People who return to manual work after losing all four fingers of the left hand at the knuckles, but keep the thumb, need something for that thumb to grip against. A group of clinics fits them and wants a left partial-hand prosthesis: four ratcheting fingers on a socket that follows a scan of the wearer's hand.

The wearer closes the fingers with the other hand or against a bench. The fingers hold there, and must open again without help from the other hand. No power supply is available. The prosthesis will be knocked, soaked, filled with grit and washed daily. The wearer puts it on and takes it off alone. Clinics want to stock one kind of spare finger and to change a damaged one while the socket stays whole. No metal may lie against the stump.

The maker is a small precision workshop for orthopaedic devices. It cannot laminate composites, and any tool shaped to one hand serves only that hand.

| Item | Target or limit |
|---|---|
| Volume | 100 hands a year |
| Distance between neighbouring knuckles (the wearer's) | 23.5, 25 and 26.4 mm, little to index |
| Reach, knuckle to fingertip | 65 to 85 mm |
| Width of a finger | at most 20 mm |
| Knuckle bend | at least 80° |
| Holding positions per finger | at least 8 |
| Working load | 5 kg at each fingertip |
| Breaking load, any one finger | 890 N pull at the middle joint when straight; 33 N m on the knuckle's lock when bent |
| Mass of the hand | at most 350 g |
| Life | 3 years, 300,000 closures per finger |
| Skin contact | ISO 10993 |

## Design

**What a finger must hold**

1. **Two load cases.** I put the middle joint 40 mm from the knuckle. On a finger bent 70°, 890 N there gives 890 × 0.040 × sin 70° = 33 N m, the brief's figure. The working load is 49 N about 65 mm out, or 3.2 N m, a tenth of that. Breaking sizes the lock and the socket; working load sizes against fatigue.

**Three joints, one lock**

2. **Coupled links.** A lock at each joint would mean twelve pawls and twelve releases per hand. A cord over pulleys of 5 mm radius could couple the joints, but at the middle joint it would carry 49 N × 31 mm / 5 mm = 300 N, and it would stretch and fray in grit. I use two crossed four-bar linkages in series. A rack link drives the middle link and a coupler drives the tip, so one lock holds all three joints. All four fingers are identical, so one spare fits anywhere.

3. **Teeth on the rack link.** A toothed wheel of 6 mm radius at the knuckle would see 33 N m / 6 mm = 5.5 kN. Set beside the return spring, a 5 mm wheel would widen the 15 mm fork to the 20 mm limit. Teeth on the rack link see about the same force, by estimate, and add no width.

4. **Two teeth at a time.** Teeth rise at least 0.5 mm on a 5 mm wide link. One tooth would carry 5,500 / 2.5 = 2,200 MPa, above the yield of about 1,300 MPa for 420 stainless at 46 HRC. The pawl's nose therefore has two steps, and two teeth carry 1,100 MPa if they share the load evenly; the pitch tolerance which that needs has to be worked out. Eleven steps at 0.8 mm pitch give ten locks.

**Letting go without the other hand**

5. **Full bend releases.** Near full bend an M2 set screw in the rack link throws the pawl over a peak on its cam, and an M4 ball plunger keeps it there. The spring opens the finger. Close to straight, two horns on the middle link tip the pawl back. A paddle on the pawl frees it by hand, but only once the load is off, because load draws the nose into the teeth.

6. **Return spring.** It has eight turns of 0.8 mm stainless wire round the knuckle pin, centred by an acetal sleeve. Its rate is 190,000 × 0.8⁴ / (64 × 9.4 × 8.05) = 16 N mm/rad. Wound up 120°, it gives 34 N mm straight and 59 N mm at 90°. The finger's own weight takes about 9 N mm with the palm down. I estimate that the horns need 17 to 21 N mm oiled and 29 dry, so the cam, horns and pins must be kept oiled. Washed dry, they get only 34 − 9 = 25 N mm: the pawl stays out and the finger won't hold when next closed. The spring must give well over 29 + 9 = 38 N mm straight, as the 29 is an estimate and grit adds to it; its wire and fatigue life have to be worked out.

**Links and pins**

7. **Materials.** Base, main, middle and tip links are aluminium 7075-T6, for low mass. Rack link and pawl are hardened 420 stainless, and the coupler is 304. The joints turn on hardened dowels of 3 and 2.5 mm, pressed into one member and running with 0.04 mm in the other. At the pawl pin the main link's cheeks bear over 2.05 mm each: 5,500 / (2 × 2.05 × 3) = 447 MPa, against a yield of 503.

8. **End stops.** When straight, the rack link lies on a ramp in the main link. At 90° the base's front edge meets a step in it.

**Fingers that come off, a socket that stays**

9. **Hook and two screws.** Each finger's base sits on a steel anchor with a curved seat of R17. Screws at the lower end would be hidden behind the rack link, so a hook on the anchor holds a pin there. Two M2.5 screws hold the top, reached from the back when the finger is bent. In the straight pull the hook lies 10.1 mm below the load line and the screws 7.3 mm above it. The screws lean 14°, so their line passes 16.3 mm from the hook, and they take 890 × 10.1 / 16.3 = 550 N, or about 275 N each. On a finger bent 70° the pull runs 37.6 mm below the knuckle and levers on the hook instead, with about 890 × 44.9 / 17.4 = 2,300 N. Whether the hook and the anchor's screws bear that is still to be calculated.

10. **Nylon shell.** Laminate is ruled out by the workshop, and formed aluminium sheet needs a die for each hand. Sintered PA12 comes straight from the scan. The wall is 2 mm and swells inward where the outer fingers load it. The anchors are bedded in epoxy in a thick knuckle bar. Screws clamp each to a 16 × 6 × 2 mm tapped plate, which slides in from the anchor's pocket, so the shell stays closed toward the stump there.

11. **Against the skin.** A silicone liner, 2 mm thick at the stump's end and 1.2 mm at the wrist, covers all metal inside the shell. The thumb passes through an opening.

12. **One-handed closing.** A 15 mm webbing strap runs through a wire ring, 16.6 mm wide inside, and back onto itself. About 90 mm of hook tape grips the loop tape.

13. **Grip.** Nylon covers with moulded-on, grooved silicone pads go over the middle and tip links. There are no cables or hoses.

**Making 100 hands, 400 fingers**

- Milled from both sides: anchor, base, main link, rack link, pawl, middle link, tip link. At 400 of each, dies are not needed. Most slots have round corners for the cutter.
- Laser-cut, then drilled in a jig: coupler and backing plate.
- Sintered: frame and covers, with open pockets.
- Moulded silicone: liner in tools made from the same scan; pads onto primed covers; tip plugs.
- Coiled: spring. Turned: sleeve. Cut and sewn: strap, tapes, ring tab.
- Bought: dowels, screws, ball plungers, barrel nuts, washers, ring.

**Putting it together**

1. Press the foot pin into the base; fit the release screw to the rack link.
2. Thread the main link over the rack link and pin the pawl in it. Hold the pawl on its cam's peak, screw the plunger in until it bottoms, and back it off 0.2 mm.
3. Pin coupler, tip link and middle link together, then close both linkages.
4. Screw on the covers and plug the tips.
5. Put sleeve and spring into the base, slide the linkage on, and press in the knuckle pin and the rack link's pin. Oil the cam, horns and pins.
6. Slide the backing plates into the frame; bed and screw the anchors.
7. Hook each bent finger on and fit its two screws. Set the release screw so that it trips before the tip meets the palm.
8. Fit the nuts, ring tab and strap, then the liner last, through the wrist, with its two screws from outside.

For service, two screws free a finger.

**Check against the brief**

| Target | Verdict |
|---|---|
| Volume | not shown: wearer-shaped tools only for the liner, but that is 100 a year, beside 7 × 400 = 2,800 milled pieces; the workshop's hours for both have to be worked out |
| Knuckle spacing | met: fingers stand on the given centres, 23.5, 25 and 26.4 mm apart |
| Reach 65 to 85 mm | met: about 75 mm |
| Width 20 mm | met: 16.6 mm at the fingertip |
| Bend 80° | met: 90° |
| 8 positions | met: 10 |
| 5 kg per fingertip | missed, for want of reserve: main link's neck estimated at 240 MPa, against a fatigue strength of about 250 at 300,000 cycles; 4% is less than such strengths scatter, and a broken neck drops the load, so it must be deeper, at the cost of room in the middle link; how deep has to be worked out |
| 890 N and 33 N m | missed: the frame has no reserve, see below; hook and anchor screws still to be calculated, see 9; fingers and locks to be tested |
| Mass 350 g | to be tested: estimates run from 250 to 290 g |
| 300,000 closures | missed if each carries 5 kg: the neck has no reserve against fatigue, see above; to be tested, the spring and the deeper neck first |
| ISO 10993 | to be tested |
| Opens without the other hand | to be tested with the joints dry and full of grit |
| On and off alone | to be tested with wearers |
| One spare, socket kept whole | met: identical fingers, two screws |
| No metal on the stump | met: the liner covers it |
| No power supply | met: closed by hand, opened by a spring |
| Knocks, water, grit, daily washing | missed once the oil is washed out: the finger opens but won't hold when next closed, see 6; bare 7075-T6 corrodes when wet against stainless pins, so it needs a protective coating, which isn't in the model yet; the rest to be tested: the mechanism is open and has no seals |

The nylon frame is the weakest point at breaking load. I estimate 45 MPa in the shell by the little finger, against a strength of 48, with local yielding in creases. It has no reserve beyond that load. The working load is a tenth as large, but sintered nylon varies by more than these 7%, and a frame that snaps in a hard pull can cause a fall. The shell there must be thicker, and outward, as more wall inside would press on the stump; how much has to be worked out, within the 60 g left for mass. The fingers also have no sideways give, so a knock from the side goes whole into links and frame; its load must be calculated before release. The little finger is as long as the others. That is the price of one spare.

The model below still has the weaker spring, the shallow neck, the thin shell and the bare aluminium. All four hold up its release to wearers.

design.py (build123d, millimetres) builds the pieces and their assembly, and ends with product, the parts list, where each made piece names the folder of its shop programs. Its other words: bodies: what moves as one, the first standing still; joins: how the copies of a body hold; joints: a tree, each at 0 in the pose drawn; stops: copies that meet at the end of a range; loops: pins that close a linkage; followers: pushed along until they touch; springs: their two ends; order: each copy with the way it comes from, and how far; show: about six seconds of the product at work; stands: false if it is held, hung or bolted down; mounted: what a wall, door or bench holds; in_place: wound, tied or threaded where it sits; yearly: how many are made in a year; spec: the ratings, loads, sizes and flows of such a product; tools: tool points with their payload. Part 1 of 2:

FILE: design.py
"""Left partial-hand prosthesis: four ratcheting fingers on a socket with liner and wrist strap."""

import functools
import math
from itertools import accumulate

from build123d import *


# ---- Finger. Side plane: x from the knuckle to the middle joint, y to the back of the hand; z across.
# Outlines run anticlockwise round circles (point, radius); a negative radius is hollow. Widths are half widths.
KNUCKLE, RACK_FOOT, RACK_HEAD, MIDDLE = (0, 0), (-2.4, -8), (29.7, 4.2), (40, 0)
COUPLER_FOOT, COUPLER_HEAD, TIP, PAWL_PIN, FOOT_PIN = (39.6, -5.8), (51.8, 0.7), (56.9, -5.8), (16.2, 5.9), (-8, -10.1)
KNUCKLE_RANGE = 90
PIN, SMALL_PIN = 3, 2.5  # m6 dowels, 0.002 to 0.008 over size; a shouldered punch sets their depth
# Reamer over the dowel's size, and chamfer at each mouth. With the reamer's H7 the press is 0.012 to 0.028 tight; the pins go in dry
PRESS, RUN, LEAD_IN = -0.02, 0.04, 0.3

SEAT, SEAT_R, SEAT_TOP, SEAT_BOTTOM = (-22.2, 3.2), 17, 14, -43  # the curved seat between anchor and base
ANCHOR_T, ANCHOR_W, ANCHOR_CORNER, ANCHOR_UP, ANCHOR_DOWN = 1.3, 8.3, 2, 7, 3
ANCHOR_SLOT = 2  # the frame keys into the slots
ANCHOR_SLOTS = [((12.1, -4.5), (12.1, 4.5)), *(((4.5, z), (0.5, z)) for z in (6.3, -6.3))]
# Behind the base's screws a rib gives a diameter of thread, and behind the hook one takes the countersinks
RIB_T, RIB_W, RIB_TOP, RIB_R, HOOK_RIB_T, RIB_HALF = 1.3, 4.8, (2.4, 4.6), 3.2, 1, 6.5
HOOK_W, HOOK_R, HOOK_T, HOOK_LIP = 2.5, 1.3, 1.35, 0.8
HOOKING = (25, 2.7)  # the base is tipped so far, and slid so far, to put its foot pin under the hook
ANCHOR_SCREW, ANCHOR_SCREW_L, ANCHOR_SCREW_ANGLE, ANCHOR_SCREW_Z = 2.5, 8, -28, 5.1
ANCHOR_SCREW_HEAD, ANCHOR_SCREW_CONE, ANCHOR_SCREW_BORE, ANCHOR_SCREW_SUNK = 4.7, 5.5, 4.9, 0.25  # ISO 14581: the head, and its cone at the head's top
BACKING_L, BACKING_W, BACKING_T, BACKING_CORNER, BACKING_PLAY, BACKING_GAP = 16, 6, 2, 2, 0.3, 0.5
BASE_SCREW, BASE_SCREW_L, BASE_SCREW_Z, BASE_SCREW_SEAT, BASE_SCREW_BORE, BASE_SCREW_HOLE = 2.5, 6, 2.6, 20.4, 4.7, 2.7  # on the back of the finger

BASE_W, BASE_LOW_W, BASE_FRONT, BASE_TOP, BASE_CORNER, BASE_EDGE = 5.6, 5, 21.4, 3.7, 2.5, 0.5
BASE_STEP_LEAN, BASE_STEP = -17, (-4.1, -6)
BASE_KNUCKLE_R, BASE_RACK_R, BASE_FOOT_R = 3.7, 3.8, 2.4
SPRING_ROOM, RACK_ROOM, BASE_BAR, BASE_WAIST = 3.9, 2.65, -3.05, (-13, -14.1)

FORK_W, WAIST_W, LUG_W, MAIN_EDGE = 7.5, 5, 2.7, 0.6
MAIN_OUTLINE = [(KNUCKLE, 3.6), ((10.8, -30.9), -29), ((29.6, 9.2), 15), (COUPLER_FOOT, 2.3), (MIDDLE, 2.9), ((34.5, 3.9), -3.6),
                ((30.2, 8.3), -7), ((14.4, 1.3), 8), ((15.6, -21.6), 30)]  # its back, and the depth of its neck
FORK_LEAN, FORK_TAPER, LUG_LEAN, LUG_TAPER, CREASE_R = 14, (8.4, 16), -50, (16.9, 22), 4
BRIDGE_LEAN, BRIDGE_X, BRIDGE_UNDER, BRIDGE_TOP = -5.5, (3.5, 8.4), 4.4, 6.2
FORK_ROOM, FORK_ROOM_TAPER, FOOT_ROOM, PAWL_ROOM_TAPER, WINDOW_END = 5.7, (7.8, 16.5), (12, 5.15), (7.8, 12.8), 22
LEDGE, STOP_X = 3.5, 8  # the step in the ledge stops the finger at full bend
BOSS_W, BOSS_H = 2.9, 2.8
RAMP_ANGLE, RAMP_START = 31, 13  # the rack link lies on this ramp when the finger is straight
COUPLER_T, COUPLER_R, COUPLER_SLOT, COUPLER_GAP = 2, 2.2, 2.2, 0.3

RACK_W, RACK_FOOT_R, RACK_HEAD_R, RACK_EDGE, RACK_CRANK, RACK_CRANK_R = 2.5, 2.85, 2.7, 0.3, 14, 4  # 5.8 deep under the last teeth
# Ten locks. The pawl's nose has two steps and bears on two teeth at each: 5 mm2 under the 5.5 kN of the breaking load on the last
LOCKS, TOOTH_PITCH, TOOTH_RISE, TOOTH_ROOT = 10, 0.8, 0.5, 0.2
TOP_CREST, TEETH_LEAN, TOP_LAND, TOP_RISES = (24.2, 5), -5, 1, (1, 0.85)  # on the back of the rack link
RELEASE_SCREW, RELEASE_SCREW_L, RELEASE_AT, RELEASE_LEAN = 2, 6, (10.8, -0.85), 25  # its tip; the hole lies where the rack is bent little
RELEASE_MOUTH = (2.1, 5)  # plain, so that no thread notches the stretched palm face: diameter, and where it ends from the tip

PAWL_ARC, PAWL_ARC_R, PAWL_T, PAWL_ARC_ENDS = (-14, -46), 64.6, 1.3, (50.9, 77.4)  # the pawl lies on the back of the finger
NOSE, NOSE_LEAN = (23.9, 4.5), 1  # the lower step's edge; the steps lean so that they stand square to the teeth of a bent finger
NOTCH_W, NOTCH_R, NECK_W, HUB_W, LUGS_W, PADDLE_W = 3.3, 0.8, 1.5, 2.55, 4.8, 4.3
# The cam: from the pin, angle, radius. The pawl rides up to 6 degrees on the teeth, the cam peaks at 10.5, and the release screw throws it to 15
HEEL, PEAK, HOLLOW = (3, 192, 1.8), (5.4, 163.8, 0.3), (6.95, 147, -1.5)
PAWL_RANGE, PAWL_STOP = (-2, 16), ((6.9, 14.3), 1.5)  # the rib under the paddle lands on the plunger's boss
# The cam uses 0.4 of the plunger's stroke. With the pawl held on the cam's peak, the plunger is screwed in until it bottoms and backed off by PLUNGER_SPARE
PLUNGER, PLUNGER_L, PLUNGER_BALL, PLUNGER_STROKE, PLUNGER_SPARE, BALL_AT = 4, 9, 2.5, 0.8, 0.2, 6.56
PLUNGER_NOSE = PEAK[0] + PEAK[2] + PLUNGER_SPARE

WIRE, COIL_R, COIL_PITCH, COIL_TURNS, SPRING_LEGS, SPRING_PRELOAD = 0.8, 4.7, 0.82, 8, (3.4, 7.5), 120
LEG_SEAT = 0.3  # the short leg bears in the round corner of the base's slot, this far under its roof
LEG_GROOVE = 2.2  # the long leg lies in a groove under the main link's bridge
SLEEVE_D, SLEEVE_BORE, SLEEVE_L, SLEEVE_MOUTH = 7.8, 3.1, 7.6, 0.9  # its wide mouths let the knuckle pin centre the spring

MIDDLE_W, MIDDLE_ROOM, MIDDLE_EDGE, MIDDLE_HEAD_R, MIDDLE_END_R = 5, 2.8, 0.3, 2.8, 2.9
CROSSBAR_X, CROSSBAR_TOP = (9.6, 14.6), -1.3
MIDDLE_EYE, MIDDLE_EYE_D = (5.4, 0), 4  # it lightens the cheeks under the cover
HEAD_WALL, NECK_RELIEF = ((29.3, 3.7), 2.1), ((32.4, -2.2), -3)  # round the pin of the rack's head, and over the main link's neck
HORN, HORN_THROAT = ((26.1, 5.95), 0.4), ((26.1, 4.35), -1.1)  # it tips the pawl back 4 degrees short of straight, 4 past the first tooth
COVER_SCREW, COVER_SCREW_L, COVER_SCREW_AT, COVER_SCREW_SEAT, COVER_HEAD = 2, 4, (33.3, 2.8), 6.8, (4.5, 1.2)
POST_LEAN, POST_L, POST_H, POST_SLOT_FLOOR = -20, 11.8, 2.8, -4.3  # under the tip cover
TIP_SCREW_L, TIP_SCREW_Y, TIP_SCREW_SEAT, POST_BORE, POST_THREAD = 8, -0.4, 13.8, (2.5, 3), (7, 8.3)

# Covers, as rows: x along the link, half width, palm side, back side, height of the widest line
COVER_ROWS = [(-15, 7.6, -9.6, 5.3, -2), (0, 7.4, -7.6, 6.9, -0.8), (15, 7, -5.5, 8.4, 0.4)]
COVER_FULL, TIP_FULL = (2.6, 4.5), (2.4, 2.6)
COVER_GAP, COVER_SLIDE, COVER_BRIDGE, COVER_NOTCH = 0.2, 4.9, 7.1, 8.3
COVER_PLAY, COVER_RAIL = 0.3, 4.4  # beside what moves; the rails that the screws clamp on the link
COVER_FLOOR, COVER_LEDGE, COVER_SEAT = -4.4, 4, 0.05  # the link lies between the floor and two ledges, which keep the cover from rocking
SIDE_PAD_SEAT, SIDE_PAD_H, GROOVE_W, GROOVE_DEPTH = 5.9, 0.6, 1.3, 0.45
SIDE_PAD_CORNERS = [(34.3, -0.9, 1.2), (38.9, -6.7, 1.5), (49.7, -8.2, 1.2), (50.2, -0.6, 1.2), (44, 2.4, 20), (37.8, 3.6, 1.2)]
SIDE_GROOVES = [((37.9, 0.8), (40, -5.6)), ((40.6, 1.7), (42.7, -6)), ((43.5, 1), (45.3, -6.4)), ((46.4, -0.2), (48, -6.7))]
PAD_RIVET, PAD_RIVETS = (1.5, 2.6), [(38.2, 1.2), (38.4, -2.2), (47.8, -1.2), (47.8, -4.6)]  # the silicone runs through the cover's wall into countersinks
PALM_PAD, PALM_PAD_X, PALM_PAD_SUNK, PAD_TIE = (4.8, 9.4, 1), 10.1, 0.2, (2, 1.1)
TIP_ROWS = [(-7, 6.9, -4.2, 7.8, -0.4), (0, 7.3, -5.7, 7.3, -0.5), (6, 8, -6.8, 6.3, -0.7), (10, 8.3, -7.9, 5.3, -1),
            (13, 8, -8.3, 4.4, -1.3), (16, 7, -7.8, 2.9, -1.6), (18.3, 5.2, -6.2, 1.4, -1.7), (19.7, 2.8, -4, 0, -1.7), (20.2, 0.7, -2.3, -1.2, -1.7)]
TIP_SEAM = [(-9, 0), (1.4, -0.6), (6.5, 0.4), (11, -0.2), (15.5, -1.1), (23, -0.8)]
TIP_GROOVES = [((57, -8.6), (57.7, -13.5)), ((59.8, -8.9), (60.6, -15.5)), ((62.8, -9.2), (63.6, -18)), ((65.6, -10.7), (66.9, -19.5)),
               ((68.4, -12.5), (70.3, -20)), ((71.6, -14.3), (74, -18))]
TIP_PAD_T, TIP_RELIEF_R, TIP_FLAP = 1.5, 3.2, 1.2
TIP_LINE, TIP_LINE_X = (0.4, 0.15), (2, 17.5)  # the fine raised line down the middle of the pad: width and height, and its ends
# The tip pad's edges are tucked in over a ledge on each side of the core, and three strands of it run through the core
TUCK_X, TUCK_Y, TUCK_W, STRAND_D, STRANDS = (3, 14), -2.2, 4.6, 1.4, [(7.5, -4.4), (10.7, -4.6), (13.9, -4.4)]
PLUG_D, PLUG_FROM, PLUG_BARB = 4.4, 16, (0.8, 2.4, 0.5)  # it closes the DIN 974 counterbore for M2; a barb on each side: length, width, height

# ---- Socket. The palm looks up and the fingers point to -y.
# Knuckle of each finger, then its fan, lift and roll
FINGERS = {"little": ((-35.5, 8.5, 32), -4, 7, -1), "ring": ((-13, 5, 26), 1, 5, -5),
           "middle": ((12, 5.5, 26), 2, 6, -9), "index": ((37.5, 7.5, 32.5), 9, 7, -10)}
# Sections from the knuckles to the wrist: centre x, y, z, yaw, pitch, half width, half height, arch
SOCKET_ROWS = [(-0.5, 29.5, 18.5, -2, 5, 49.5, 18.5, 10), (-7, 46.5, 26.5, 6, 11, 51.5, 22, 6), (-16, 66, 39, 17, 16, 49.5, 27.5, 1),
               (-24.5, 84, 47.5, 32, 18, 46.5, 29, -4.5), (-38, 100, 51, 43, 18, 39.5, 25, -7)]
SOCKET_FULL, NOSE_DEPTH, NOSE_BLUNT = 2.6, 16.5, 0.6
FRAME_WALL, LINER_GAP = 2, 0.1
LINER_WALL, LINER_CUFF = 2, 1.2  # the liner thins from the stump's end to the wrist
INSIDE_NOSE, INSIDE_BACK, INSIDE_LEAN = 10.9, 2.5, 0.3  # the inside ends short, and more so toward the palm, to leave a bed behind the anchors
# Nylon needs more wall than laminate where the outer fingers load the thumb's edge and the palm, and over the nuts of tab and strap.
# The wall swells inward there: place, reach each way, and how far the inside moves
FRAME_SWELLS = [((42, 48, 38), (30, 36, 26), (-5.5, 0, -3)), ((-44, 31, 40), (28, 34, 32), (3.5, 1, -5)), ((-32, 54, 63), (20, 20, 20), (0, 0.8, -1)),
                ((-53, 55, 60), (16, 16, 16), (0.3, 0.7, -0.9)), ((-13, 93, 17), (24, 24, 24), (-0.2, -0.2, 0.6))]
LINER_LIP = (2.7, 0.3)  # by the index finger the liner lies over the thick edge of the frame: how far under the frame's outside, and over its edge
CUFF, CUFF_TURN, CUFF_CORNER = 4, -38, 10
# The bar that carries the anchors: its section in a finger's side plane, and how it rounds off beyond the outer anchors
BAR_SECTION = [(-30, 4), (-32, -5), (-28, -11.8), (-21.5, -11.6), (-17.8, -11.2), (-16.3, -12.5), (-14.4, -13.3), (-12.6, -12.3), (-11.6, -10.2), (-9.2, -7.9),
               (-6.9, -4.6), (-5.3, 0), (-5, 4.5), (-5.8, 8.5), (-6.6, 11.8), (-8, 14.7), (-11.5, 16.2), (-17, 16), (-22.5, 14), (-27.5, 10)]
BAR_HEART, BAR_ENDS, BOND, BOND_SIDE = (-19, 2), [(1.5, 0.96), (2.8, 0.85), (3.8, 0.66), (4.4, 0.4)], 0.1, 0.3
# Openings: each is a cone from a point inside the hand, with its outline OPENING_AT from that point
OPENING_AT = 40
THUMB_CONE = Location(Plane((-17, 64, 23.5), x_dir=(0, 1, 0), z_dir=Vector(0, 0, 1).rotate(Axis.Y, 35)))
THUMB_OUTLINE = [(38, 8), (24, 17), (15.5, 22.5), (8.5, 25.5), (-0.5, 25), (-8.5, 19), (-14, 9.5), (-18, -1.5), (-18.5, -15.5), (-15.5, -24.5),
                 (-9.5, -29), (0, -30.5), (12, -29), (26, -24), (37, -15), (42, -3)]
TRIM_CONE = Pos(-22, 60, 25.5) * Rot(-25, 25, 0)
TRIM_OUTLINE = [(-72, 20), (-50, 3), (-40.5, -7.5), (-36, -18), (-34, -27.5), (-27, -36.5), (-8, -44.5), (31, -46), (50, -39.5), (60.5, -33),
                (62, -24), (57, -11), (50, 8), (42, 32), (28, 54), (5, 77), (-28, 98), (-75, 70)]
# On the back the trim is cut back square to the wall, so that the strap runs over a blunt edge: corners, from the strap's screw
STRAP_EDGE, STRAP_EDGE_DEPTH = [(-10.5, -40, 0), (-22.5, -0.5, 40), (-14, 24, 0)], 20

WEBBING_W, WEBBING_GAP = 15, 0.05
TAB_T, STRAP_T, LOOP_TAPE_T, HOOK_TAPE_T = 1.5, 1, 1, 0.5  # the tapes as they are when pressed together
RING_AT = Pos(-39, 62, 74) * Rot(23, -9, 59)
RING_L, RING_W, RING_WIRE, RING_CORNER = 11.5, 19, 2.4, 1.8
FOLD_R, FOLD_CLOSE, FOLD_NECK_R = 1.5, 30, 3
# Webbing runs as legs: a flat length, then a bend's skew, angle and inner radius
STRAP_DROOP, STRAP_END, STRAP_LAP, STRAP_TAIL, TAPES_FROM = 16.5, 15, 5, 3, 5.5
STRAP_LEGS = [(9, -15, 22, 49), (4, -8, 7, 70), (4, -5, 16, 35), (4, 2, 39, 17), (4, -2, 32, 25), (4, -15, 54, 13), (4, -10, 8, 60)]
TAB_DROOP, TAB_END, TAB_LEGS = 4.5, 14, [(9, -4.5, 13.5, 13)]
TACK, TACK_FROM = (12, 1.4, 0.3), 7.5  # the bar tack that closes the tab round the ring: length, width, height
SCREW_FROM_END, STRAP_SCREW, STRAP_SCREW_L, LINER_SCREW_L, WASHER = 8, 4, 6, 4, (4.3, 9, 0.8)
# One barrel nut for all four fixings, put in from inside with its hexagon flange in a recess. Its barrel ends NUT_SHORT inside the frame,
# so the screws squeeze the webbing on the frame; the liner's whole wall lies between flange and skin
NUT_L, NUT_BARREL, NUT_FLANGE, NUT_FLANGE_T, NUT_SHORT, NUT_PLAY, WEBBING_SQUEEZE = 3.2, 5.5, 9, 0.8, 0.2, 0.25, 0.3
NUT_PAD, NUT_PAD_H, NUT_BOSS, NUT_BOSS_T = 13, 1.5, 12.5, 0.8  # the frame's pad over each nut; the liner's boss in which two are cured
LINER_FIXINGS = [(0.5, 248), (0.5, 298)]  # along the socket and round it, on the back of the hand


def polar(centre, radius, angle):
    return centre[0] + radius * math.cos(math.radians(angle)), centre[1] + radius * math.sin(math.radians(angle))


def bearing(a, b):
    return math.degrees(math.atan2(b[1] - a[1], b[0] - a[0]))


def frame_at(origin, angle=0):
    return Pos(*origin) * Rot(0, 0, angle)


def local(frame, point):
    return tuple((frame.inverse() * Pos(*point)).position)[:2]


# Where each piece's own axes lie in the finger
SEAT_HALF = (SEAT_TOP - SEAT_BOTTOM) / 2
AT_ANCHOR, AT_BASE, AT_MAIN = frame_at(SEAT, SEAT_TOP - SEAT_HALF), frame_at(SEAT, SEAT_TOP), frame_at(KNUCKLE, BRIDGE_LEAN)
AT_RACK, AT_PAWL, AT_TIP = frame_at(RACK_FOOT), frame_at(PAWL_PIN), frame_at(TIP, POST_LEAN)
AT_MIDDLE, AT_COUPLER = frame_at(MIDDLE, bearing(MIDDLE, TIP)), frame_at(COUPLER_FOOT, bearing(COUPLER_FOOT, COUPLER_HEAD))
AT_RAMP = frame_at(polar(RACK_HEAD, RACK_HEAD_R, RAMP_ANGLE - 90), RAMP_ANGLE)
AT_NOSE, AT_TEETH, AT_RELEASE = frame_at(NOSE, NOSE_LEAN), frame_at(TOP_CREST, TEETH_LEAN), frame_at(RELEASE_AT, RELEASE_LEAN)
AT_ANCHOR_SCREWS = frame_at(SEAT, ANCHOR_SCREW_ANGLE) * Pos(SEAT_R - ANCHOR_SCREW_SUNK, 0) * Rot(0, 90, 0)
AT_BACKING = AT_ANCHOR_SCREWS * Pos(0, 0, -ANCHOR_SCREW_L)
ALONG_X = Rot(0, 90, 0)
UP, DOWN = (Align.CENTER, Align.CENTER, Align.MIN), (Align.CENTER, Align.CENTER, Align.MAX)
FAR = 60


# ---- Sketching
def outline(circles):
    """A face bounded by tangent lines and arcs round the circles."""
    ways = [bearing(a, b) - 90 + math.degrees(math.asin((ra - rb) / math.dist(a, b))) for (a, ra), (b, rb) in zip(circles, circles[1:] + circles[:1])]
    edges = []
    for k, (centre, r) in enumerate(circles):
        before, after, (following, next_r) = ways[k - 1], ways[k], circles[(k + 1) % len(circles)]
        turn = (after - before) % 360 if r > 0 else -((before - after) % 360)
        if r:
            edges.append(Edge.make_three_point_arc(*(polar(centre, r, before + turn * f) for f in (0, 0.5, 1))))
        edges.append(Edge.make_line(polar(centre, r, after), polar(following, next_r, after)))
    return Face(Wire(edges))


def rounded(corners):
    """A face with the corners (x, y, radius)."""
    circles = []
    for k, (x, y, r) in enumerate(corners):
        way = bearing(corners[k - 1], (x, y))
        turn = (bearing((x, y), corners[(k + 1) % len(corners)]) - way + 180) % 360 - 180
        r = math.copysign(r, turn)
        circles.append((polar((x, y), r / math.cos(math.radians(turn / 2)), way + turn / 2 + 90), r))
    return outline(circles)


def symmetric(corners):
    """A face from one half of it: corners (x, half width, radius) from back to front."""
    return rounded([(x, -w, r) for x, w, r in corners] + corners[::-1])


def side_plane(piece):
    """The finger's side plane, in a piece's own axes."""
    return Plane(piece.inverse())


def plan_plane(frame=Location(), y=0):
    """The plane of x and z of a frame at height y; its normal points to the palm."""
    return Plane(frame * Pos(0, y) * Plane.XZ.location)


def rims(part, beyond):
    """The edges between a link's outline and its two outer sides."""
    sides = [f for f in part.faces() if abs(f.normal_at().Z) > 0.5 and abs(f.center().Z) > beyond]
    edges = [e for f in sides for e in f.edges()]
    return [e for e in edges if sum(e.is_same(other) for other in edges) == 1]


def pin_hole(d, w):
    """A reamed hole through a link of half width w, with a lead-in on both sides."""
    r, out = d / 2, d / 2 + LEAD_IN + 0.2
    points = [(0, -w - 0.2), (out, -w - 0.2), (r, LEAD_IN - w), (r, w - LEAD_IN), (out, w + 0.2), (0, w + 0.2)]
    return Solid.revolve(Face(Wire.make_polygon([(x, 0, z) for x, z in points])), 360, Axis.Z)


# ---- Sculpted bodies
def between(rows, count, steps=None):
    """Rows at even steps, on curves that pass through the given ones and never overshoot them."""
    steps = steps or [1] * (len(rows) - 1)
    rates = [[(v - u) / h for u, v in zip(a, b)] for a, b, h in zip(rows, rows[1:], steps)]
    slopes = [rates[0], *([2 * p * q / (p + q) if p * q > 0 else 0 for p, q in zip(a, b)] for a, b in zip(rates, rates[1:])), rates[-1]]
    out = []
    for i in range(count):
        s, k = i * sum(steps) / (count - 1), 0
        while k < len(steps) - 1 and s > steps[k]:
            s, k = s - steps[k], k + 1
        t, h = s / steps[k], steps[k]
        out.append([(1 + 2 * t) * (1 - t) ** 2 * a + t * (1 - t) ** 2 * h * p + t * t * (3 - 2 * t) * b + t * t * (t - 1) * h * q
                    for a, b, p, q in zip(rows[k], rows[k + 1], slopes[k], slopes[k + 1])])
    return out


def oval(angle, full):
    """A point of a unit oval: full is 2 for a circle and more for a squarer one."""
    c, s = polar((0, 0), 1, angle)
    r = (abs(c) ** full + abs(s) ** full) ** (-1 / full)
    return r * c, r * s


def skin(rings):
    """A smooth solid through closed rings of points."""
    def arc(ring, start, count):
        at = lambda k: ring[k % len(ring)]
        ways = [((at(k + 1) - at(k - 1)) * 8 - at(k + 2) + at(k - 2)) / 12 for k in (start, start + count)]
        return Edge.make_spline([at(start + k) for k in range(count + 1)], ways, parameters=list(range(count + 1)), scale=False)
    half = len(rings[0]) // 2
    return Solid.make_loft([Wire([arc(ring, 0, half), arc(ring, half, half)]) for ring in rings])


def cover_body(rows, full, count):
    steps = [math.hypot(b[0] - a[0], b[1] - a[1]) for a, b in zip(rows, rows[1:])]
    points = [oval(a, full[a > 180]) for a in range(90, 360, 15)] + [oval(a, full[0]) for a in range(0, 90, 15)]
    return skin([[Vector(x, mid + s * (back - mid if s > 0 else mid - palm), c * w) for c, s in points]
                 for x, w, palm, back, mid in between(rows, count, steps)])


@functools.cache
def middle_body(grow=0):
    return cover_body([(x, w + grow, palm - grow, back + grow, mid) for x, w, palm, back, mid in COVER_ROWS], COVER_FULL, 5)


@functools.cache
def tip_body(wall=0):
    x0, w0, palm0, back0, _ = max(TIP_ROWS, key=lambda row: row[1])
    along, across, high = 1 - wall / (TIP_ROWS[-1][0] - x0), 1 - wall / w0, 1 - 2 * wall / (back0 - palm0)
    return cover_body([(min(x, x0 + (x - x0) * along), w * across, mid + (palm - mid) * high, mid + (back - mid) * high, mid)
                       for x, w, palm, back, mid in TIP_ROWS], TIP_FULL, 18)


def socket_frame(row):
    return Pos(*row[:3]) * Rot(0, 0, row[3]) * Rot(row[4], 0, 0)


def socket_point(row, angle, wide=1, high=1, ahead=0, lean=0):
    c, s = oval(angle, SOCKET_FULL)
    z = s * high * row[6] + row[7] * (c * wide) ** 2
    return (socket_frame(row) * Pos(c * wide * row[5], lean * z - ahead, z)).position


def inset(rings, wall):
    """The socket's rings but the first, wall(point) further in, square to its surface; the last stays flat."""
    wrist, out = Plane(socket_frame(SOCKET_ROWS[-1])).y_dir, []
    for before, ring, after in zip(rings, rings[1:], rings[2:] + [None]):
        out.append([])
        for i, point in enumerate(ring):
            along = (point - before[i]).normalized() + ((after[i] - point).normalized() if after else Vector())
            normal = along.cross(ring[(i + 1) % len(ring)] - ring[i - 1]).normalized()
            lean = 0 if after else normal.dot(wrist)
            out[-1].append(point - (normal - wrist * lean) * (wall(point) / (1 - lean ** 2)))
    return out


SECTIONS, ROUND_SOCKET = between(SOCKET_ROWS, 17), range(90, 450, 15)
SOCKET_RINGS = [[socket_point(row, a) for a in ROUND_SOCKET] for row in SECTIONS]


def nose_rings(depth, back=0, lean=0, wall=lambda point: 0):
    """The rounded end ahead of the first section, wall(point) inside it."""
    rings, row = [], SECTIONS[0]
    for ahead, out in (polar((0, 0), 1, turn) for turn in (12, 15, 21, 32, 45, 59, 74)):
        wide = NOSE_BLUNT + (1 - NOSE_BLUNT) * out
        rings.append([socket_point(row, a, wide * (1 - w / row[5]), out * (1 - w / row[6]), depth * ahead - back, lean * ahead)
                      for a, w in zip(ROUND_SOCKET, map(wall, SOCKET_RINGS[0]))])
    return rings


def swell(point):
    moved = Vector()
    for at, reach, move in FRAME_SWELLS:
        away = math.hypot(*((p - a) / r for p, a, r in zip(point, at, reach)))
        moved += Vector(move) * math.cos(math.pi / 2 * min(away, 1)) ** 2
    return moved


def liner_wall(point):
    first, last = SOCKET_ROWS[0][1], SOCKET_ROWS[-1][1]
    return LINER_WALL + (LINER_CUFF - LINER_WALL) * min((point.Y - first) / (last - first), 1)


def socket_outside():
    return skin(nose_rings(NOSE_DEPTH) + SOCKET_RINGS)


@functools.cache
def socket_inside(gap=0, share=0):
    """The frame's inside, or the surface that lies a gap and a share of the liner's wall further in."""
    wall = lambda point: FRAME_WALL + gap + share * liner_wall(point)
    nose = nose_rings(INSIDE_NOSE - gap - share * LINER_WALL, INSIDE_BACK, INSIDE_LEAN, lambda point: wall(point) + swell(point).length)
    return skin(nose + inset([[point + swell(point) for point in ring] for ring in SOCKET_RINGS], wall))


def on_socket(along, angle):
    """A place on the frame's outside, with z out of it."""
    rows, k = between(SOCKET_ROWS, 101), round(along * 100)
    ahead, round_it = socket_point(rows[k + 1], angle) - socket_point(rows[k - 1], angle), socket_point(rows[k], angle + 1) - socket_point(rows[k], angle - 1)
    return Location(Plane(socket_point(rows[k], angle), x_dir=ahead, z_dir=ahead.cross(round_it)))


def opening(cone, points, start, arcs=1):
    splines = [cone * Edge.make_spline([Vector(x, y, OPENING_AT) * (z / OPENING_AT) for x, y in points], periodic=True) for z in (start, 2 * OPENING_AT)]
    return Solid.make_loft([Wire([spline.trim(k / arcs, (k + 1) / arcs) for k in range(arcs)]) for spline in splines], ruled=True)


def finger_place(at, fan, lift, roll):
    return Pos(at) * Rot(0, 0, fan) * Rot(-lift, 0, 0) * Rot(0, roll, 0) * Location(Plane((0, 0, 0), x_dir=(0, -1, 0), z_dir=(1, 0, 0)))


PLACES = [finger_place(*finger) for finger in FINGERS.values()]


# ---- Finger pieces
def anchor_outline(back, front, more=0, rib=True):
    """The anchor's plate from the side, between two radii, in the anchor's axes; with or without its upper rib."""
    with BuildSketch(mode=Mode.PRIVATE) as plate:
        with BuildLine():
            for r in (back, front):
                top, bottom = polar((0, 0), r, SEAT_HALF), polar((0, 0), r, -SEAT_HALF)
                ThreePointArc(bottom, (r, 0), top)
                Line(top, polar(top, ANCHOR_UP + more, SEAT_HALF + 90))
                Line(bottom, polar(bottom, ANCHOR_DOWN + more, -SEAT_HALF - 90))
            for way, length in ((1, ANCHOR_UP), (-1, ANCHOR_DOWN)):
                Line(*(polar(polar((0, 0), r, way * SEAT_HALF), length + more, way * (SEAT_HALF + 90)) for r in (back, front)))
        make_face()
        with Locations(Rot(0, 0, ANCHOR_SCREW_ANGLE + SEAT_HALF - SEAT_TOP) * Pos(back, 0)):
            add(rounded([(-HOOK_RIB_T, -RIB_HALF, 0), (0.5, -2, 0), (0.5, 2, 0), (-HOOK_RIB_T, RIB_HALF, 0)]))
        if rib:
            with Locations(Rot(0, 0, SEAT_HALF) * Pos(back, 0)):
                add(rounded([(-RIB_T, -RIB_HALF, 0), (0.5, -2, 0), (0.5, ANCHOR_UP, 0), (0, ANCHOR_UP, 0), (0, RIB_TOP[1], RIB_R), (-RIB_T, RIB_TOP[0], 1.5)]))
            fillet(plate.vertices().sort_by_distance(polar((0, 0), back - RIB_T, SEAT_HALF + (ANCHOR_SCREW_ANGLE - SEAT_TOP) / 2))[0], RIB_R)
    return plate.sketch


def anchor_face(grow=0):
    """The anchor from the front."""
    box = anchor_outline(SEAT_R - ANCHOR_T, SEAT_R).bounding_box()
    return symmetric([(box.min.Y - grow, ANCHOR_W + grow, ANCHOR_CORNER + grow), (box.max.Y + grow, ANCHOR_W + grow, ANCHOR_CORNER + grow)])


def anchor_slots(width):
    with BuildSketch(mode=Mode.PRIVATE) as slots:
        for a, b in ANCHOR_SLOTS:
            SlotCenterPoint(((a[0] + b[0]) / 2, (a[1] + b[1]) / 2), b, width)
    return slots.sketch


def hook_outline():
    lip, root = polar(FOOT_PIN, HOOK_LIP, SEAT_BOTTOM - 90), polar(SEAT, SEAT_R - 0.05, -12)
    heel = polar(polar(SEAT, SEAT_R - 0.1, SEAT_BOTTOM), 2.6, SEAT_BOTTOM - 90)
    return outline([(polar(lip, HOOK_R + HOOK_T - 0.4, SEAT_BOTTOM), 0.4), (FOOT_PIN, HOOK_R + HOOK_T), (root, 0), (polar(SEAT, SEAT_R - 1, -22), 0),
                    (polar(SEAT, SEAT_R - 1, SEAT_BOTTOM), 0), (heel, 0), (FOOT_PIN, -HOOK_R), (polar(lip, HOOK_R, SEAT_BOTTOM), 0)])


BACKING_HOLES = [(-ANCHOR_SCREW_Z, 0), (ANCHOR_SCREW_Z, 0)]


def make_anchor():
    with BuildPart() as anchor:
        with BuildSketch():
            add(anchor_outline(SEAT_R - ANCHOR_T, SEAT_R, rib=False))
        extrude(amount=ANCHOR_W, both=True)
        with BuildSketch():
            add(anchor_outline(SEAT_R - ANCHOR_T, SEAT_R))
        extrude(amount=RIB_W, both=True)
        with BuildSketch(Plane.YZ):
            add(anchor_face())
            add(anchor_slots(ANCHOR_SLOT), mode=Mode.SUBTRACT)
        extrude(amount=FAR, mode=Mode.INTERSECT)
        with BuildSketch(side_plane(AT_ANCHOR)):
            add(hook_outline())
        extrude(amount=HOOK_W, both=True)
        with BuildSketch(Plane.YZ.rotated((0, 0, SEAT_HALF))):
            with Locations((0, BASE_SCREW_Z), (0, -BASE_SCREW_Z)):
                Circle(BASE_SCREW / 2)
        extrude(amount=FAR, mode=Mode.SUBTRACT)
        with Locations(AT_ANCHOR.inverse() * AT_ANCHOR_SCREWS * Pos(0, 0, (ANCHOR_SCREW_BORE - ANCHOR_SCREW_CONE) / 2)):
            with Locations(*BACKING_HOLES):
                CounterSinkHole(BASE_SCREW_HOLE / 2, ANCHOR_SCREW_BORE / 2, 4, counter_sink_angle=90)
    return anchor.part


def make_backing_plate():
    """Its origin lies on the face toward the hand, where the screws' tips are flush."""
    with BuildPart() as plate:
        with BuildSketch():
            RectangleRounded(BACKING_L, BACKING_W, BACKING_CORNER)
        extrude(amount=BACKING_T)
        with Locations(*BACKING_HOLES):
            Hole(ANCHOR_SCREW / 2)
    return plate.part


BASE_HOLES = [(KNUCKLE, PIN + RUN, BASE_W), (RACK_FOOT, PIN + PRESS, BASE_LOW_W), (FOOT_PIN, SMALL_PIN + PRESS, BASE_LOW_W)]


def base_outline():
    knuckle, blend = local(AT_BASE, KNUCKLE), 6
    return outline([(local(AT_BASE, FOOT_PIN), BASE_FOOT_R), (local(AT_BASE, RACK_FOOT), BASE_RACK_R), (knuckle, BASE_KNUCKLE_R), ((BASE_FRONT + blend, -1), -blend),
                    ((BASE_FRONT - 0.8, BASE_TOP - 0.8), 0.8), ((SEAT_R + 0.8, BASE_TOP - 0.8), 0.8), ((0, 0), -SEAT_R)])


def base_slot():
    return symmetric([(-FAR, RACK_ROOM, 0), (BASE_WAIST[1], RACK_ROOM, 1), (BASE_WAIST[0], SPRING_ROOM, 1.2), (BASE_BAR, SPRING_ROOM, 1.1)])


def make_base():
    with BuildPart() as base:
        with BuildSketch():
            add(base_outline())
        extrude(amount=BASE_W + 1, both=True)
        with BuildSketch(plan_plane(AT_BASE.inverse() * Rot(0, 0, BASE_STEP_LEAN + 90))):
            add(symmetric([(-FAR, BASE_LOW_W, 0), (BASE_STEP[1], BASE_LOW_W, 2), (BASE_STEP[0], BASE_W, 2), (FAR, BASE_W, 0)]))
        extrude(amount=FAR, both=True, mode=Mode.INTERSECT)
        fillet(rims(base.part, RACK_ROOM), BASE_EDGE)
        with BuildSketch(Plane.YZ):
            add(symmetric([(-FAR, BASE_W + 0.1, 0), (BASE_TOP + 0.1, BASE_W + 0.1, BASE_CORNER + 0.4)]))
            add(base_slot(), mode=Mode.SUBTRACT)
        extrude(amount=FAR, mode=Mode.INTERSECT)
        with Locations(Plane.YZ.offset(BASE_FRONT + 1)):
            with Locations((0, BASE_SCREW_Z), (0, -BASE_SCREW_Z)):
                CounterBoreHole(BASE_SCREW_HOLE / 2, BASE_SCREW_BORE / 2, BASE_FRONT + 1 - BASE_SCREW_SEAT, 8)
        for at, d, w in BASE_HOLES:
            with Locations(local(AT_BASE, at)):
                add(pin_hole(d, w), mode=Mode.SUBTRACT)
    return base.part


MAIN_HOLES = [(KNUCKLE, PIN + PRESS, FORK_W), (PAWL_PIN, PIN + PRESS, WAIST_W), (MIDDLE, PIN + RUN, LUG_W), (COUPLER_FOOT, SMALL_PIN + PRESS, LUG_W)]
PLUNGER_Y = local(AT_MAIN, PAWL_PIN)[1]
# The base's front edge, at full bend, touches the step in the ledge
BASE_FACING = math.radians(bearing(RACK_FOOT, KNUCKLE) - 90 + math.degrees(math.asin((BASE_RACK_R - BASE_KNUCKLE_R) / math.dist(RACK_FOOT, KNUCKLE))) + KNUCKLE_RANGE - BRIDGE_LEAN)
STOP_Y = (BASE_KNUCKLE_R - STOP_X * math.cos(BASE_FACING)) / math.sin(BASE_FACING)
# Height, middle, half width and end of the ledge, of the room for the spring's coil, and of the groove for its leg
UNDER_BRIDGE = [(LEDGE, 0, FORK_ROOM, STOP_X), (BRIDGE_UNDER, 0, SPRING_ROOM, BRIDGE_X[1] + 2),
                (COIL_R + WIRE / 2, COIL_PITCH * COIL_TURNS / 2, LEG_GROOVE / 2, BRIDGE_X[1] + 2)]


def fork_room(taper, *between):
    return symmetric([(-10, FORK_ROOM, 0), (taper[0], FORK_ROOM, 3), *((*corner, 3) for corner in between), (taper[1], RACK_ROOM, 3), (WINDOW_END, RACK_ROOM, 1.6)])


def ramp_room():
    return symmetric([(-RAMP_START, RACK_ROOM, 1.6), (4, RACK_ROOM, 1.6)])


def coupler_slot():
    return symmetric([(-COUPLER_R - COUPLER_GAP - COUPLER_SLOT / 2, COUPLER_SLOT / 2, 1.05), (10, COUPLER_SLOT / 2, 1.05)])


def main_blank():
    with BuildPart() as blank:
        with BuildSketch(side_plane(AT_MAIN)):
            add(outline(MAIN_OUTLINE))
        extrude(amount=FORK_W + 1, both=True)
        for lean, (start, end), wide, narrow in ((FORK_LEAN, FORK_TAPER, FORK_W, WAIST_W), (LUG_LEAN, LUG_TAPER, WAIST_W, LUG_W)):
            slope = (wide - narrow) / (end - start)
            back = [(-FAR, wide, 0), (start, wide, CREASE_R)] if wide == FORK_W else [(-FAR, FORK_W + 1, 0), (end - (FORK_W + 1 - narrow) / slope, FORK_W + 1, 0)]
            with BuildSketch(plan_plane(Rot(0, 0, lean - BRIDGE_LEAN))):
                add(symmetric(back + [(end, narrow, CREASE_R), (FAR, narrow, 0)]))
            extrude(amount=FAR, both=True, mode=Mode.INTERSECT)
        fillet([e for e in blank.edges().filter_by(GeomType.LINE) if abs(abs(e.center().Z) - WAIST_W) < 1e-4 and
                abs(local(Rot(0, 0, LUG_LEAN - BRIDGE_LEAN), e.center())[0] - LUG_TAPER[0]) < 1e-3], CREASE_R)
        fillet(rims(blank.part, 2), MAIN_EDGE)
    return blank.part


def make_main_link():
    with BuildPart() as link:
        add(main_blank())
        # from the palm side: the room for the base, its stop, and the room for the spring and its leg
        with BuildSketch(plan_plane(y=STOP_Y)):
            add(fork_room(FORK_ROOM_TAPER, FOOT_ROOM))
        extrude(amount=20, mode=Mode.SUBTRACT)
        for y, z, w, end in UNDER_BRIDGE:
            with BuildSketch(plan_plane(y=y)):
                with Locations((0, z)):
                    add(symmetric([(-10, w, 0), (end, w, 1.05)]))
            extrude(amount=20, mode=Mode.SUBTRACT)
        # from the back: the fork, less the bridge and the plunger's boss
        with BuildSketch(plan_plane()):
            add(symmetric([(-10, FORK_ROOM, 0), (BRIDGE_X[0], FORK_ROOM, 1.1)]))
            mouth = FORK_ROOM + (RACK_ROOM - FORK_ROOM) * (BRIDGE_X[1] - PAWL_ROOM_TAPER[0]) / (PAWL_ROOM_TAPER[1] - PAWL_ROOM_TAPER[0])
            add(symmetric([(BRIDGE_X[1], mouth, 1.1), (PAWL_ROOM_TAPER[1], RACK_ROOM, 3), (WINDOW_END, RACK_ROOM, 1.6)]))
        extrude(amount=20, both=True, mode=Mode.SUBTRACT)
        with BuildSketch(plan_plane(y=BRIDGE_TOP)):
            add(fork_room(PAWL_ROOM_TAPER))
        extrude(amount=-20, mode=Mode.SUBTRACT)
        with BuildSketch(Plane.YZ.offset(BRIDGE_X[0])):
            add(symmetric([(BRIDGE_TOP, BOSS_W, 0), (PLUNGER_Y + BOSS_H, BOSS_W, 1.5)]))
        extrude(amount=BRIDGE_X[1] - BRIDGE_X[0])
        with BuildSketch(Plane.YZ):
            with Locations((PLUNGER_Y, 0)):
                Circle(PLUNGER / 2)
        extrude(amount=BRIDGE_X[1] + 1, mode=Mode.SUBTRACT)
        with BuildSketch(plan_plane(AT_MAIN.inverse() * AT_RAMP)):
            add(ramp_room())
        extrude(amount=-10, mode=Mode.SUBTRACT)
        with BuildSketch(plan_plane(AT_MAIN.inverse() * frame_at(COUPLER_FOOT, RAMP_ANGLE), COUPLER_R + COUPLER_GAP)):
            add(coupler_slot())
        extrude(amount=10, mode=Mode.SUBTRACT)
        for at, d, w in MAIN_HOLES:
            with Locations(local(AT_MAIN, at)):
                add(pin_hole(d, w), mode=Mode.SUBTRACT)
    return link.part


RACK_HOLES = [(RACK_FOOT, PIN + RUN, RACK_W), (RACK_HEAD, PIN + RUN, RACK_W)]


def tooth_roots():
    """The inside corners of the steps in the teeth's axes, from the land on which the pawl rests when the finger is straight."""
    rises = [*TOP_RISES, *[TOOTH_RISE] * (LOCKS + 1 - len(TOP_RISES))]
    return [(TOP_LAND, 0), *((-k * TOOTH_PITCH, -down) for k, down in enumerate(accumulate(rises)))]


def rack_outline():
    crank = polar(polar(RACK_HEAD, RACK_CRANK, RAMP_ANGLE + 180), RACK_CRANK_R - RACK_HEAD_R, RAMP_ANGLE + 90)
    return outline([(RACK_FOOT, RACK_FOOT_R), (crank, RACK_CRANK_R), (RACK_HEAD, RACK_HEAD_R), ((25.6, 3.9), 2), ((13.6, 1.3), -2),
                    ((11.6, -3.3), 2), ((5, 0.4), -5), ((-0.1, 0.1), -5.5)])


def make_rack_link():
    with BuildPart() as link:
        with BuildSketch(side_plane(AT_RACK)):
            add(rack_outline())
        extrude(amount=RACK_W, both=True)
        chamfer(rims(link.part, 1), RACK_EDGE)
        with BuildSketch(Plane(AT_RACK.inverse() * AT_TEETH)):
            with Locations(*tooth_roots()):
                RectangleRounded(4, 4, TOOTH_ROOT, align=(Align.MAX, Align.MIN))
        extrude(amount=RACK_W + 1, both=True, mode=Mode.SUBTRACT)
        with BuildSketch(plan_plane(AT_RACK.inverse() * AT_RELEASE)):
            Circle(RELEASE_SCREW / 2)
        with BuildSketch(plan_plane(AT_RACK.inverse() * AT_RELEASE, -RELEASE_MOUTH[1])):
            Circle(RELEASE_MOUTH[0] / 2)
        extrude(amount=10, mode=Mode.SUBTRACT)
        for at, d, w in RACK_HOLES:
            with Locations(local(AT_RACK, at)):
                add(pin_hole(d, w), mode=Mode.SUBTRACT)
    return link.part


def pawl_back():
    """The curved back of the pawl, from the paddle to the lugs."""
    ends = [polar(PAWL_ARC, PAWL_ARC_R - PAWL_T / 2, a) for a in (PAWL_ARC_ENDS[0], sum(PAWL_ARC_ENDS) / 2, PAWL_ARC_ENDS[1])]
    with BuildSketch(mode=Mode.PRIVATE) as back:
        SlotArc(Edge.make_three_point_arc(*ends), PAWL_T)
    return back.sketch


def pawl_web():
    heel, peak, hollow = ((polar(PAWL_PIN, far, angle), r) for far, angle, r in (HEEL, PEAK, HOLLOW))
    inside = [(polar(PAWL_ARC, PAWL_ARC_R - PAWL_T / 2, a), 0) for a in (60, 67, 73.5)]
    return outline([heel, (NOSE, 0), (polar(NOSE, 1, NOSE_LEAN + 80), 0), *inside, PAWL_STOP, hollow, peak])


def pawl_plan():
    return symmetric([(-0.7, PADDLE_W - 0.4, 1), (4.7, PADDLE_W, 8), (8.5, PADDLE_W - 0.7, 2), (10.8, NECK_W, 1.6), (12.4, NECK_W, 1.6), (14, HUB_W, 1),
                      (19, HUB_W, 4), (24.5, LUGS_W, 3), (28, LUGS_W, 0.5)])


def pawl_notch(step):
    """Between the lugs, ahead of the nose's lower or upper step."""
    return symmetric([(step * TOOTH_PITCH, NOTCH_W, NOTCH_R), (FAR, NOTCH_W, 0)])


def make_pawl():
    with BuildPart() as pawl:
        with BuildSketch(side_plane(AT_PAWL)):
            add(pawl_web())
        extrude(amount=HUB_W, both=True)
        with BuildSketch(plan_plane(AT_PAWL.inverse())):
            add(symmetric([(-FAR, NECK_W, 0), (12.4, NECK_W, 1.6), (14, HUB_W, 1), (FAR, HUB_W, 0)]))
        extrude(amount=FAR, both=True, mode=Mode.INTERSECT)
        with BuildSketch(side_plane(AT_PAWL)):
            add(pawl_back())
        extrude(amount=LUGS_W + 1, both=True)
        with BuildSketch(plan_plane(AT_PAWL.inverse())):
            add(pawl_plan())
        extrude(amount=FAR, both=True, mode=Mode.INTERSECT)
        for step, roof in enumerate((TOOTH_RISE, 5)):
            with BuildSketch(plan_plane(AT_PAWL.inverse() * AT_NOSE, roof)):
                add(pawl_notch(step))
            extrude(amount=10, mode=Mode.SUBTRACT)
        # both steps are rounded to seat in the roots of the teeth
        fillet(pawl.edges().sort_by_distance((*local(AT_PAWL, NOSE), 0))[0], TOOTH_ROOT)
        with BuildSketch(Plane(AT_PAWL.inverse() * AT_NOSE * Pos(TOOTH_PITCH, TOOTH_RISE))):
            Rectangle(2 * TOOTH_ROOT, 2 * TOOTH_ROOT)
            with Locations((-TOOTH_ROOT, TOOTH_ROOT)):
                Circle(TOOTH_ROOT, mode=Mode.SUBTRACT)
        extrude(amount=RACK_ROOM, both=True, mode=Mode.SUBTRACT)
        add(pin_hole(PIN + RUN, HUB_W), mode=Mode.SUBTRACT)
    return pawl.part


MIDDLE_HOLES = [(at, PIN + PRESS, MIDDLE_W) for at in (RACK_HEAD, MIDDLE, TIP)]


def middle_outline():
    """The horn behind the rack's head tips the pawl back into the teeth."""
    return outline([HEAD_WALL, NECK_RELIEF, ((40.6, 1.2), 5), (TIP, MIDDLE_END_R), ((44.9, -8.3), 10), (RACK_HEAD, MIDDLE_HEAD_R), HORN, HORN_THROAT])


def middle_room():
    return [symmetric([(-FAR, MIDDLE_ROOM, 0), (CROSSBAR_X[0], MIDDLE_ROOM, 1.1)]), symmetric([(CROSSBAR_X[1], MIDDLE_ROOM, 1.1), (FAR, MIDDLE_ROOM, 0)])]

def make_middle_link():
    with BuildPart() as link:
        with BuildSketch(side_plane(AT_MIDDLE)):
            add(middle_outline())
        extrude(amount=MIDDLE_W, both=True)
        chamfer(rims(link.part, 1), MIDDLE_EDGE)
        with BuildSketch(plan_plane()):
            add(middle_room())
        extrude(amount=10, both=True, mode=Mode.SUBTRACT)
        with Locations((0, CROSSBAR_TOP)):
            Box(FAR, 10, 2 * MIDDLE_ROOM, align=(Align.CENTER, Align.MIN, Align.CENTER), mode=Mode.SUBTRACT)
        for at, d, w in MIDDLE_HOLES + [(COVER_SCREW_AT, COVER_SCREW, MIDDLE_W + 1)]:
            with Locations(local(AT_MIDDLE, at)):
                add(pin_hole(d, w), mode=Mode.SUBTRACT)
        with Locations(MIDDLE_EYE):
            Hole(MIDDLE_EYE_D / 2)
    return link.part


COUPLER_L = math.dist(COUPLER_FOOT, COUPLER_HEAD)


def make_coupler():
    with BuildPart() as coupler:
        with BuildSketch():
            add(outline([((0, 0), COUPLER_R), ((COUPLER_L, 0), COUPLER_R)]))
        extrude(amount=COUPLER_T / 2, both=True)
        with Locations((0, 0), (COUPLER_L, 0)):
            add(pin_hole(SMALL_PIN + RUN, COUPLER_T / 2), mode=Mode.SUBTRACT)
    return coupler.part


TIP_HOLES = [(TIP, PIN + RUN, LUG_W), (COUPLER_HEAD, SMALL_PIN + PRESS, LUG_W)]


def tip_outline():
    return outline([((0, 0), POST_H), ((POST_L - 0.5, 0.5 - POST_H), 0.5), ((POST_L - 0.5, POST_H - 0.5), 0.5), ((1, POST_H + 3), -3), (local(AT_TIP, COUPLER_HEAD), COUPLER_R)])


def make_tip_link():
    with BuildPart() as link:
        with BuildSketch():
            add(tip_outline())
        extrude(amount=LUG_W, both=True)
        chamfer(rims(link.part, 1), MIDDLE_EDGE)
        with Locations((POST_SLOT_FLOOR, 0)):
            Box(10, 20, COUPLER_SLOT, align=(Align.MAX, Align.CENTER, Align.CENTER), mode=Mode.SUBTRACT)
        with Locations(Pos(POST_L, TIP_SCREW_Y) * ALONG_X):
            CounterBoreHole(COVER_SCREW / 2, POST_BORE[0] / 2, POST_BORE[1], POST_THREAD[0])
            Hole(0.8 * COVER_SCREW / 2, POST_THREAD[1])
        for at, d, w in TIP_HOLES:
            with Locations(local(AT_TIP, at)):
                add(pin_hole(d, w), mode=Mode.SUBTRACT)
    return link.part


# The return spring's legs lie under the base's top bar and under the main link's bridge
SPRING_RISE = math.degrees(math.asin((BASE_BAR - local(AT_BASE, KNUCKLE)[1] - WIRE / 2 - LEG_SEAT) / math.hypot(COIL_R, SPRING_LEGS[0])) - math.atan2(COIL_R, SPRING_LEGS[0]))
SPRING_FROM, SPRING_TO = 90 + SEAT_TOP - SPRING_RISE, 90 + BRIDGE_LEAN
SPRING_WOUND = 360 * COIL_TURNS + SPRING_FROM - SPRING_TO


def spring_path():
    height = COIL_PITCH * SPRING_WOUND / 360
    coil = Edge.make_helix(COIL_PITCH, height, COIL_R, (0, 0, -height / 2), lefthand=True).rotate(Axis.Z, SPRING_FROM)
    first, last = (Vector(polar((0, 0), length, angle)) for length, angle in zip(SPRING_LEGS, (SPRING_FROM + 90, SPRING_TO - 90)))
    return [Edge.make_line(coil @ 0 + first, coil @ 0), coil, Edge.make_line(coil @ 1, coil @ 1 + last)]


def make_return_spring():
    first, coil, last = spring_path()
    with BuildPart() as spring:
        with BuildSketch(Plane(coil @ 0, z_dir=coil % 0)):
            Circle(WIRE / 2)
        sweep(path=coil, is_frenet=True)
        for end, way, length in zip((0, 1), (-(first % 0), last % 0), SPRING_LEGS):
            extrude(spring.faces().filter_by(GeomType.PLANE).sort_by_distance(coil @ end)[0], length, dir=way)
    return spring.part


def make_spring_sleeve():
    with BuildPart() as sleeve:
        Cylinder(SLEEVE_D / 2, SLEEVE_L)
        chamfer(sleeve.edges().filter_by(GeomType.CIRCLE), LEAD_IN)
        Hole(SLEEVE_BORE / 2)
        chamfer(sleeve.edges().filter_by(GeomType.CIRCLE).sort_by(SortBy.RADIUS)[:2], SLEEVE_MOUTH)
    return sleeve.part


# ---- Covers and pads
def grooves(lines):
    with BuildSketch(mode=Mode.PRIVATE) as sketch:
        for a, b in lines:
            SlotArc(Edge.make_three_point_arc(a, polar(((a[0] + b[0]) / 2, (a[1] + b[1]) / 2), 0.4, bearing(a, b) - 90), b), GROOVE_W)
    return sketch.sketch


AT_SLIDE = AT_MIDDLE * Rot(0, 0, COVER_SLIDE)  # the middle cover slides on along its x
COVER_PALM = bearing(*((row[0], row[2]) for row in COVER_ROWS[1:]))
AT_PALM_PAD = Pos(0, COVER_ROWS[1][2]) * Rot(0, 0, COVER_PALM) * Pos(PALM_PAD_X, PALM_PAD_SUNK) * Plane.XZ.location


@functools.cache
def middle_blank():
    with BuildPart() as blank:
        add(middle_body())
        with BuildSketch(side_plane(AT_MIDDLE)):
            add(rounded([(25.6, 4, 2.5), (38, -7.3, 0), (42, -12, 0), (50.6, -12, 0), (50.8, -3.8, 5), (54.6, 1, 2), (50.6, 4.9, 0), (46, 12, 0), (39, 12, 0),
                         (33, 8.6, 0), (28.8, 6.9, 4)]))
        extrude(amount=10, both=True, mode=Mode.INTERSECT)
    return blank.part


@functools.cache
def middle_pad_rooms():
    """The recesses for the two side grips, the palm grip, and the ties of silicone between them."""
    with BuildPart() as sides:
        with BuildSketch(side_plane(AT_MIDDLE).offset(SIDE_PAD_SEAT)):
            add(rounded(SIDE_PAD_CORNERS))
        extrude(amount=5)
        with Locations(*((*local(AT_MIDDLE, at), SIDE_PAD_SEAT) for at in PAD_RIVETS)):
            Cone(PAD_RIVET[1] / 2, PAD_RIVET[0] / 2, SIDE_PAD_SEAT - MIDDLE_W, align=DOWN)
        mirror(about=Plane.XY)
        add(middle_channel(), mode=Mode.SUBTRACT)
    with BuildPart() as palm:
        with BuildSketch(Plane(AT_PALM_PAD)):
            RectangleRounded(*PALM_PAD[:2], 1)
        extrude(amount=PALM_PAD[2])
        fillet(palm.faces().sort_by(Axis.Y)[0].edges(), PALM_PAD[2] / 2)
    with BuildPart() as ties:
        with BuildSketch(Plane(AT_PALM_PAD)):
            with Locations((-1, 0)):
                Rectangle(PAD_TIE[0], 2 * SIDE_PAD_SEAT + 1)
            Rectangle(10, 2 * LUG_W + 2.2, mode=Mode.SUBTRACT)
        extrude(amount=PAD_TIE[1], both=True)
    return sides.part, palm.part, ties.part


@functools.cache
def middle_channel():
    """The room for the link in its cover, and the way for the coupler and the tip link, which pass through it."""
    with BuildPart() as channel:
        with BuildSketch(Plane(Rot(0, 0, COVER_SLIDE) * Plane.YZ.location)):
            add(symmetric([(COVER_FLOOR, MIDDLE_W + COVER_GAP, 0.2), (4.7, MIDDLE_W + COVER_GAP, 0.3)]))
            with Locations(*((local(AT_SLIDE, COVER_SCREW_AT)[1], side * (MIDDLE_W + 1)) for side in (1, -1))):
                Rectangle(COVER_RAIL, 2, mode=Mode.SUBTRACT)
        extrude(amount=30, both=True)
        with BuildSketch(side_plane(AT_MIDDLE)):
            with Locations(AT_SLIDE * Pos(COVER_LEDGE, 0)):
                Rectangle(FAR, 10, align=(Align.MIN, Align.MIN))
            add(offset(middle_outline(), COVER_SEAT, mode=Mode.PRIVATE), mode=Mode.SUBTRACT)
        extrude(amount=10, both=True, mode=Mode.SUBTRACT)
        with BuildSketch(Plane(Rot(0, 0, COVER_SLIDE) * Plane.YZ.location)):
            add(symmetric([(-5.8, LUG_W + COVER_PLAY, 0.3), (5.7, LUG_W + COVER_PLAY, 0.5)]))
        extrude(amount=30, both=True)
    return channel.part


def screw_seats():
    seat = Solid.make_cone(COVER_HEAD[0] / 2 + 0.2, COVER_HEAD[0] / 2 + 1.4, 2)
    return [Pos(*local(AT_MIDDLE, COVER_SCREW_AT)) * Rot(turn, 0, 0) * Pos(0, 0, COVER_SCREW_SEAT) * seat for turn in (0, 180)]


def make_middle_cover():
    with BuildPart() as cover:
        add(middle_blank())
        add(middle_channel(), mode=Mode.SUBTRACT)
        with BuildSketch(plan_plane()):
            add(symmetric([(-20, MIDDLE_W, 0), (-4, MIDDLE_W, 0), (0.8, LUG_W + COVER_PLAY, 2), (COVER_BRIDGE, LUG_W + COVER_PLAY, 0.3)]))
        extrude(amount=12, mode=Mode.SUBTRACT)
        with BuildSketch(plan_plane()):
            add(symmetric([(COVER_NOTCH, LUG_W + COVER_PLAY, 1.5), (20, MIDDLE_W - 0.3, 0)]))
        extrude(amount=-12, mode=Mode.SUBTRACT)
        for room in middle_pad_rooms():
            add(room, mode=Mode.SUBTRACT)
        add(screw_seats(), mode=Mode.SUBTRACT)
        with Locations(local(AT_MIDDLE, COVER_SCREW_AT)):
            Hole((COVER_SCREW + 0.4) / 2)
    return cover.part


def make_middle_pad():
    sides, palm, ties = middle_pad_rooms()
    with BuildPart() as cuts:
        with BuildSketch(side_plane(AT_MIDDLE)):
            add(grooves(SIDE_GROOVES))
        extrude(amount=12, both=True)
        add(middle_body(SIDE_PAD_H - GROOVE_DEPTH), mode=Mode.SUBTRACT)
    with BuildPart() as tie:
        add(ties)
        add(middle_body(0.1), mode=Mode.INTERSECT)
    with BuildPart() as pad:
        add(sides)
        add(middle_body(SIDE_PAD_H), mode=Mode.INTERSECT)
        add(cuts.part, mode=Mode.SUBTRACT)
        add(tie.part)
        add(palm)
    return pad.part


def plug_bore():
    return Pos(PLUG_FROM, TIP_SCREW_Y) * ALONG_X * Solid.make_cylinder(PLUG_D / 2, 10)


def plug_barbs(play=0):
    length, width, height = PLUG_BARB
    with BuildPart() as barbs:
        with BuildSketch(Plane.YZ.offset(PLUG_FROM - play)):
            with Locations((TIP_SCREW_Y, 0)):
                RectangleRounded(width + 2 * play, PLUG_D + 2 * (height + play), 0.5)
        extrude(amount=length + play)
    return barbs.part


def tip_relief():
    """The room in which the middle link turns."""
    with BuildPart() as relief:
        with BuildSketch():
            add(outline([((-12, -12), 0), ((TIP_FLAP, -12), 0), ((TIP_FLAP, -3.3), 0), ((0, 0), TIP_RELIEF_R), ((-12, 4.3), 0)]))
        extrude(amount=MIDDLE_W + COVER_PLAY, both=True)
    return relief.part


@functools.cache
def tip_blank():
    with BuildPart() as blank:
        add(tip_body())
        with BuildSketch():
            add(rounded([(-4, -4.1, 1), (-3, -12, 0), (25, -12, 0), (25, 12, 0), (1, 12, 0), (-5.4, 6.4, 0.5), (-4.2, 4.4, 3), (-6, 0, 5)]))
        extrude(amount=10, both=True, mode=Mode.INTERSECT)
        add(tip_relief(), mode=Mode.SUBTRACT)
    return blank.part


def below_seam():
    seam = Edge.make_spline([Vector(x, y, -FAR) for x, y in TIP_SEAM])
    corners = [seam @ 1, seam @ 1 + (FAR, 0), seam @ 1 + (FAR, -FAR), seam @ 0 + (-FAR, -FAR), seam @ 0 + (-FAR, 0), seam @ 0]
    return Solid.extrude(Face(Wire([seam, *(Edge.make_line(a, b) for a, b in zip(corners, corners[1:]))])), (0, 0, 2 * FAR))
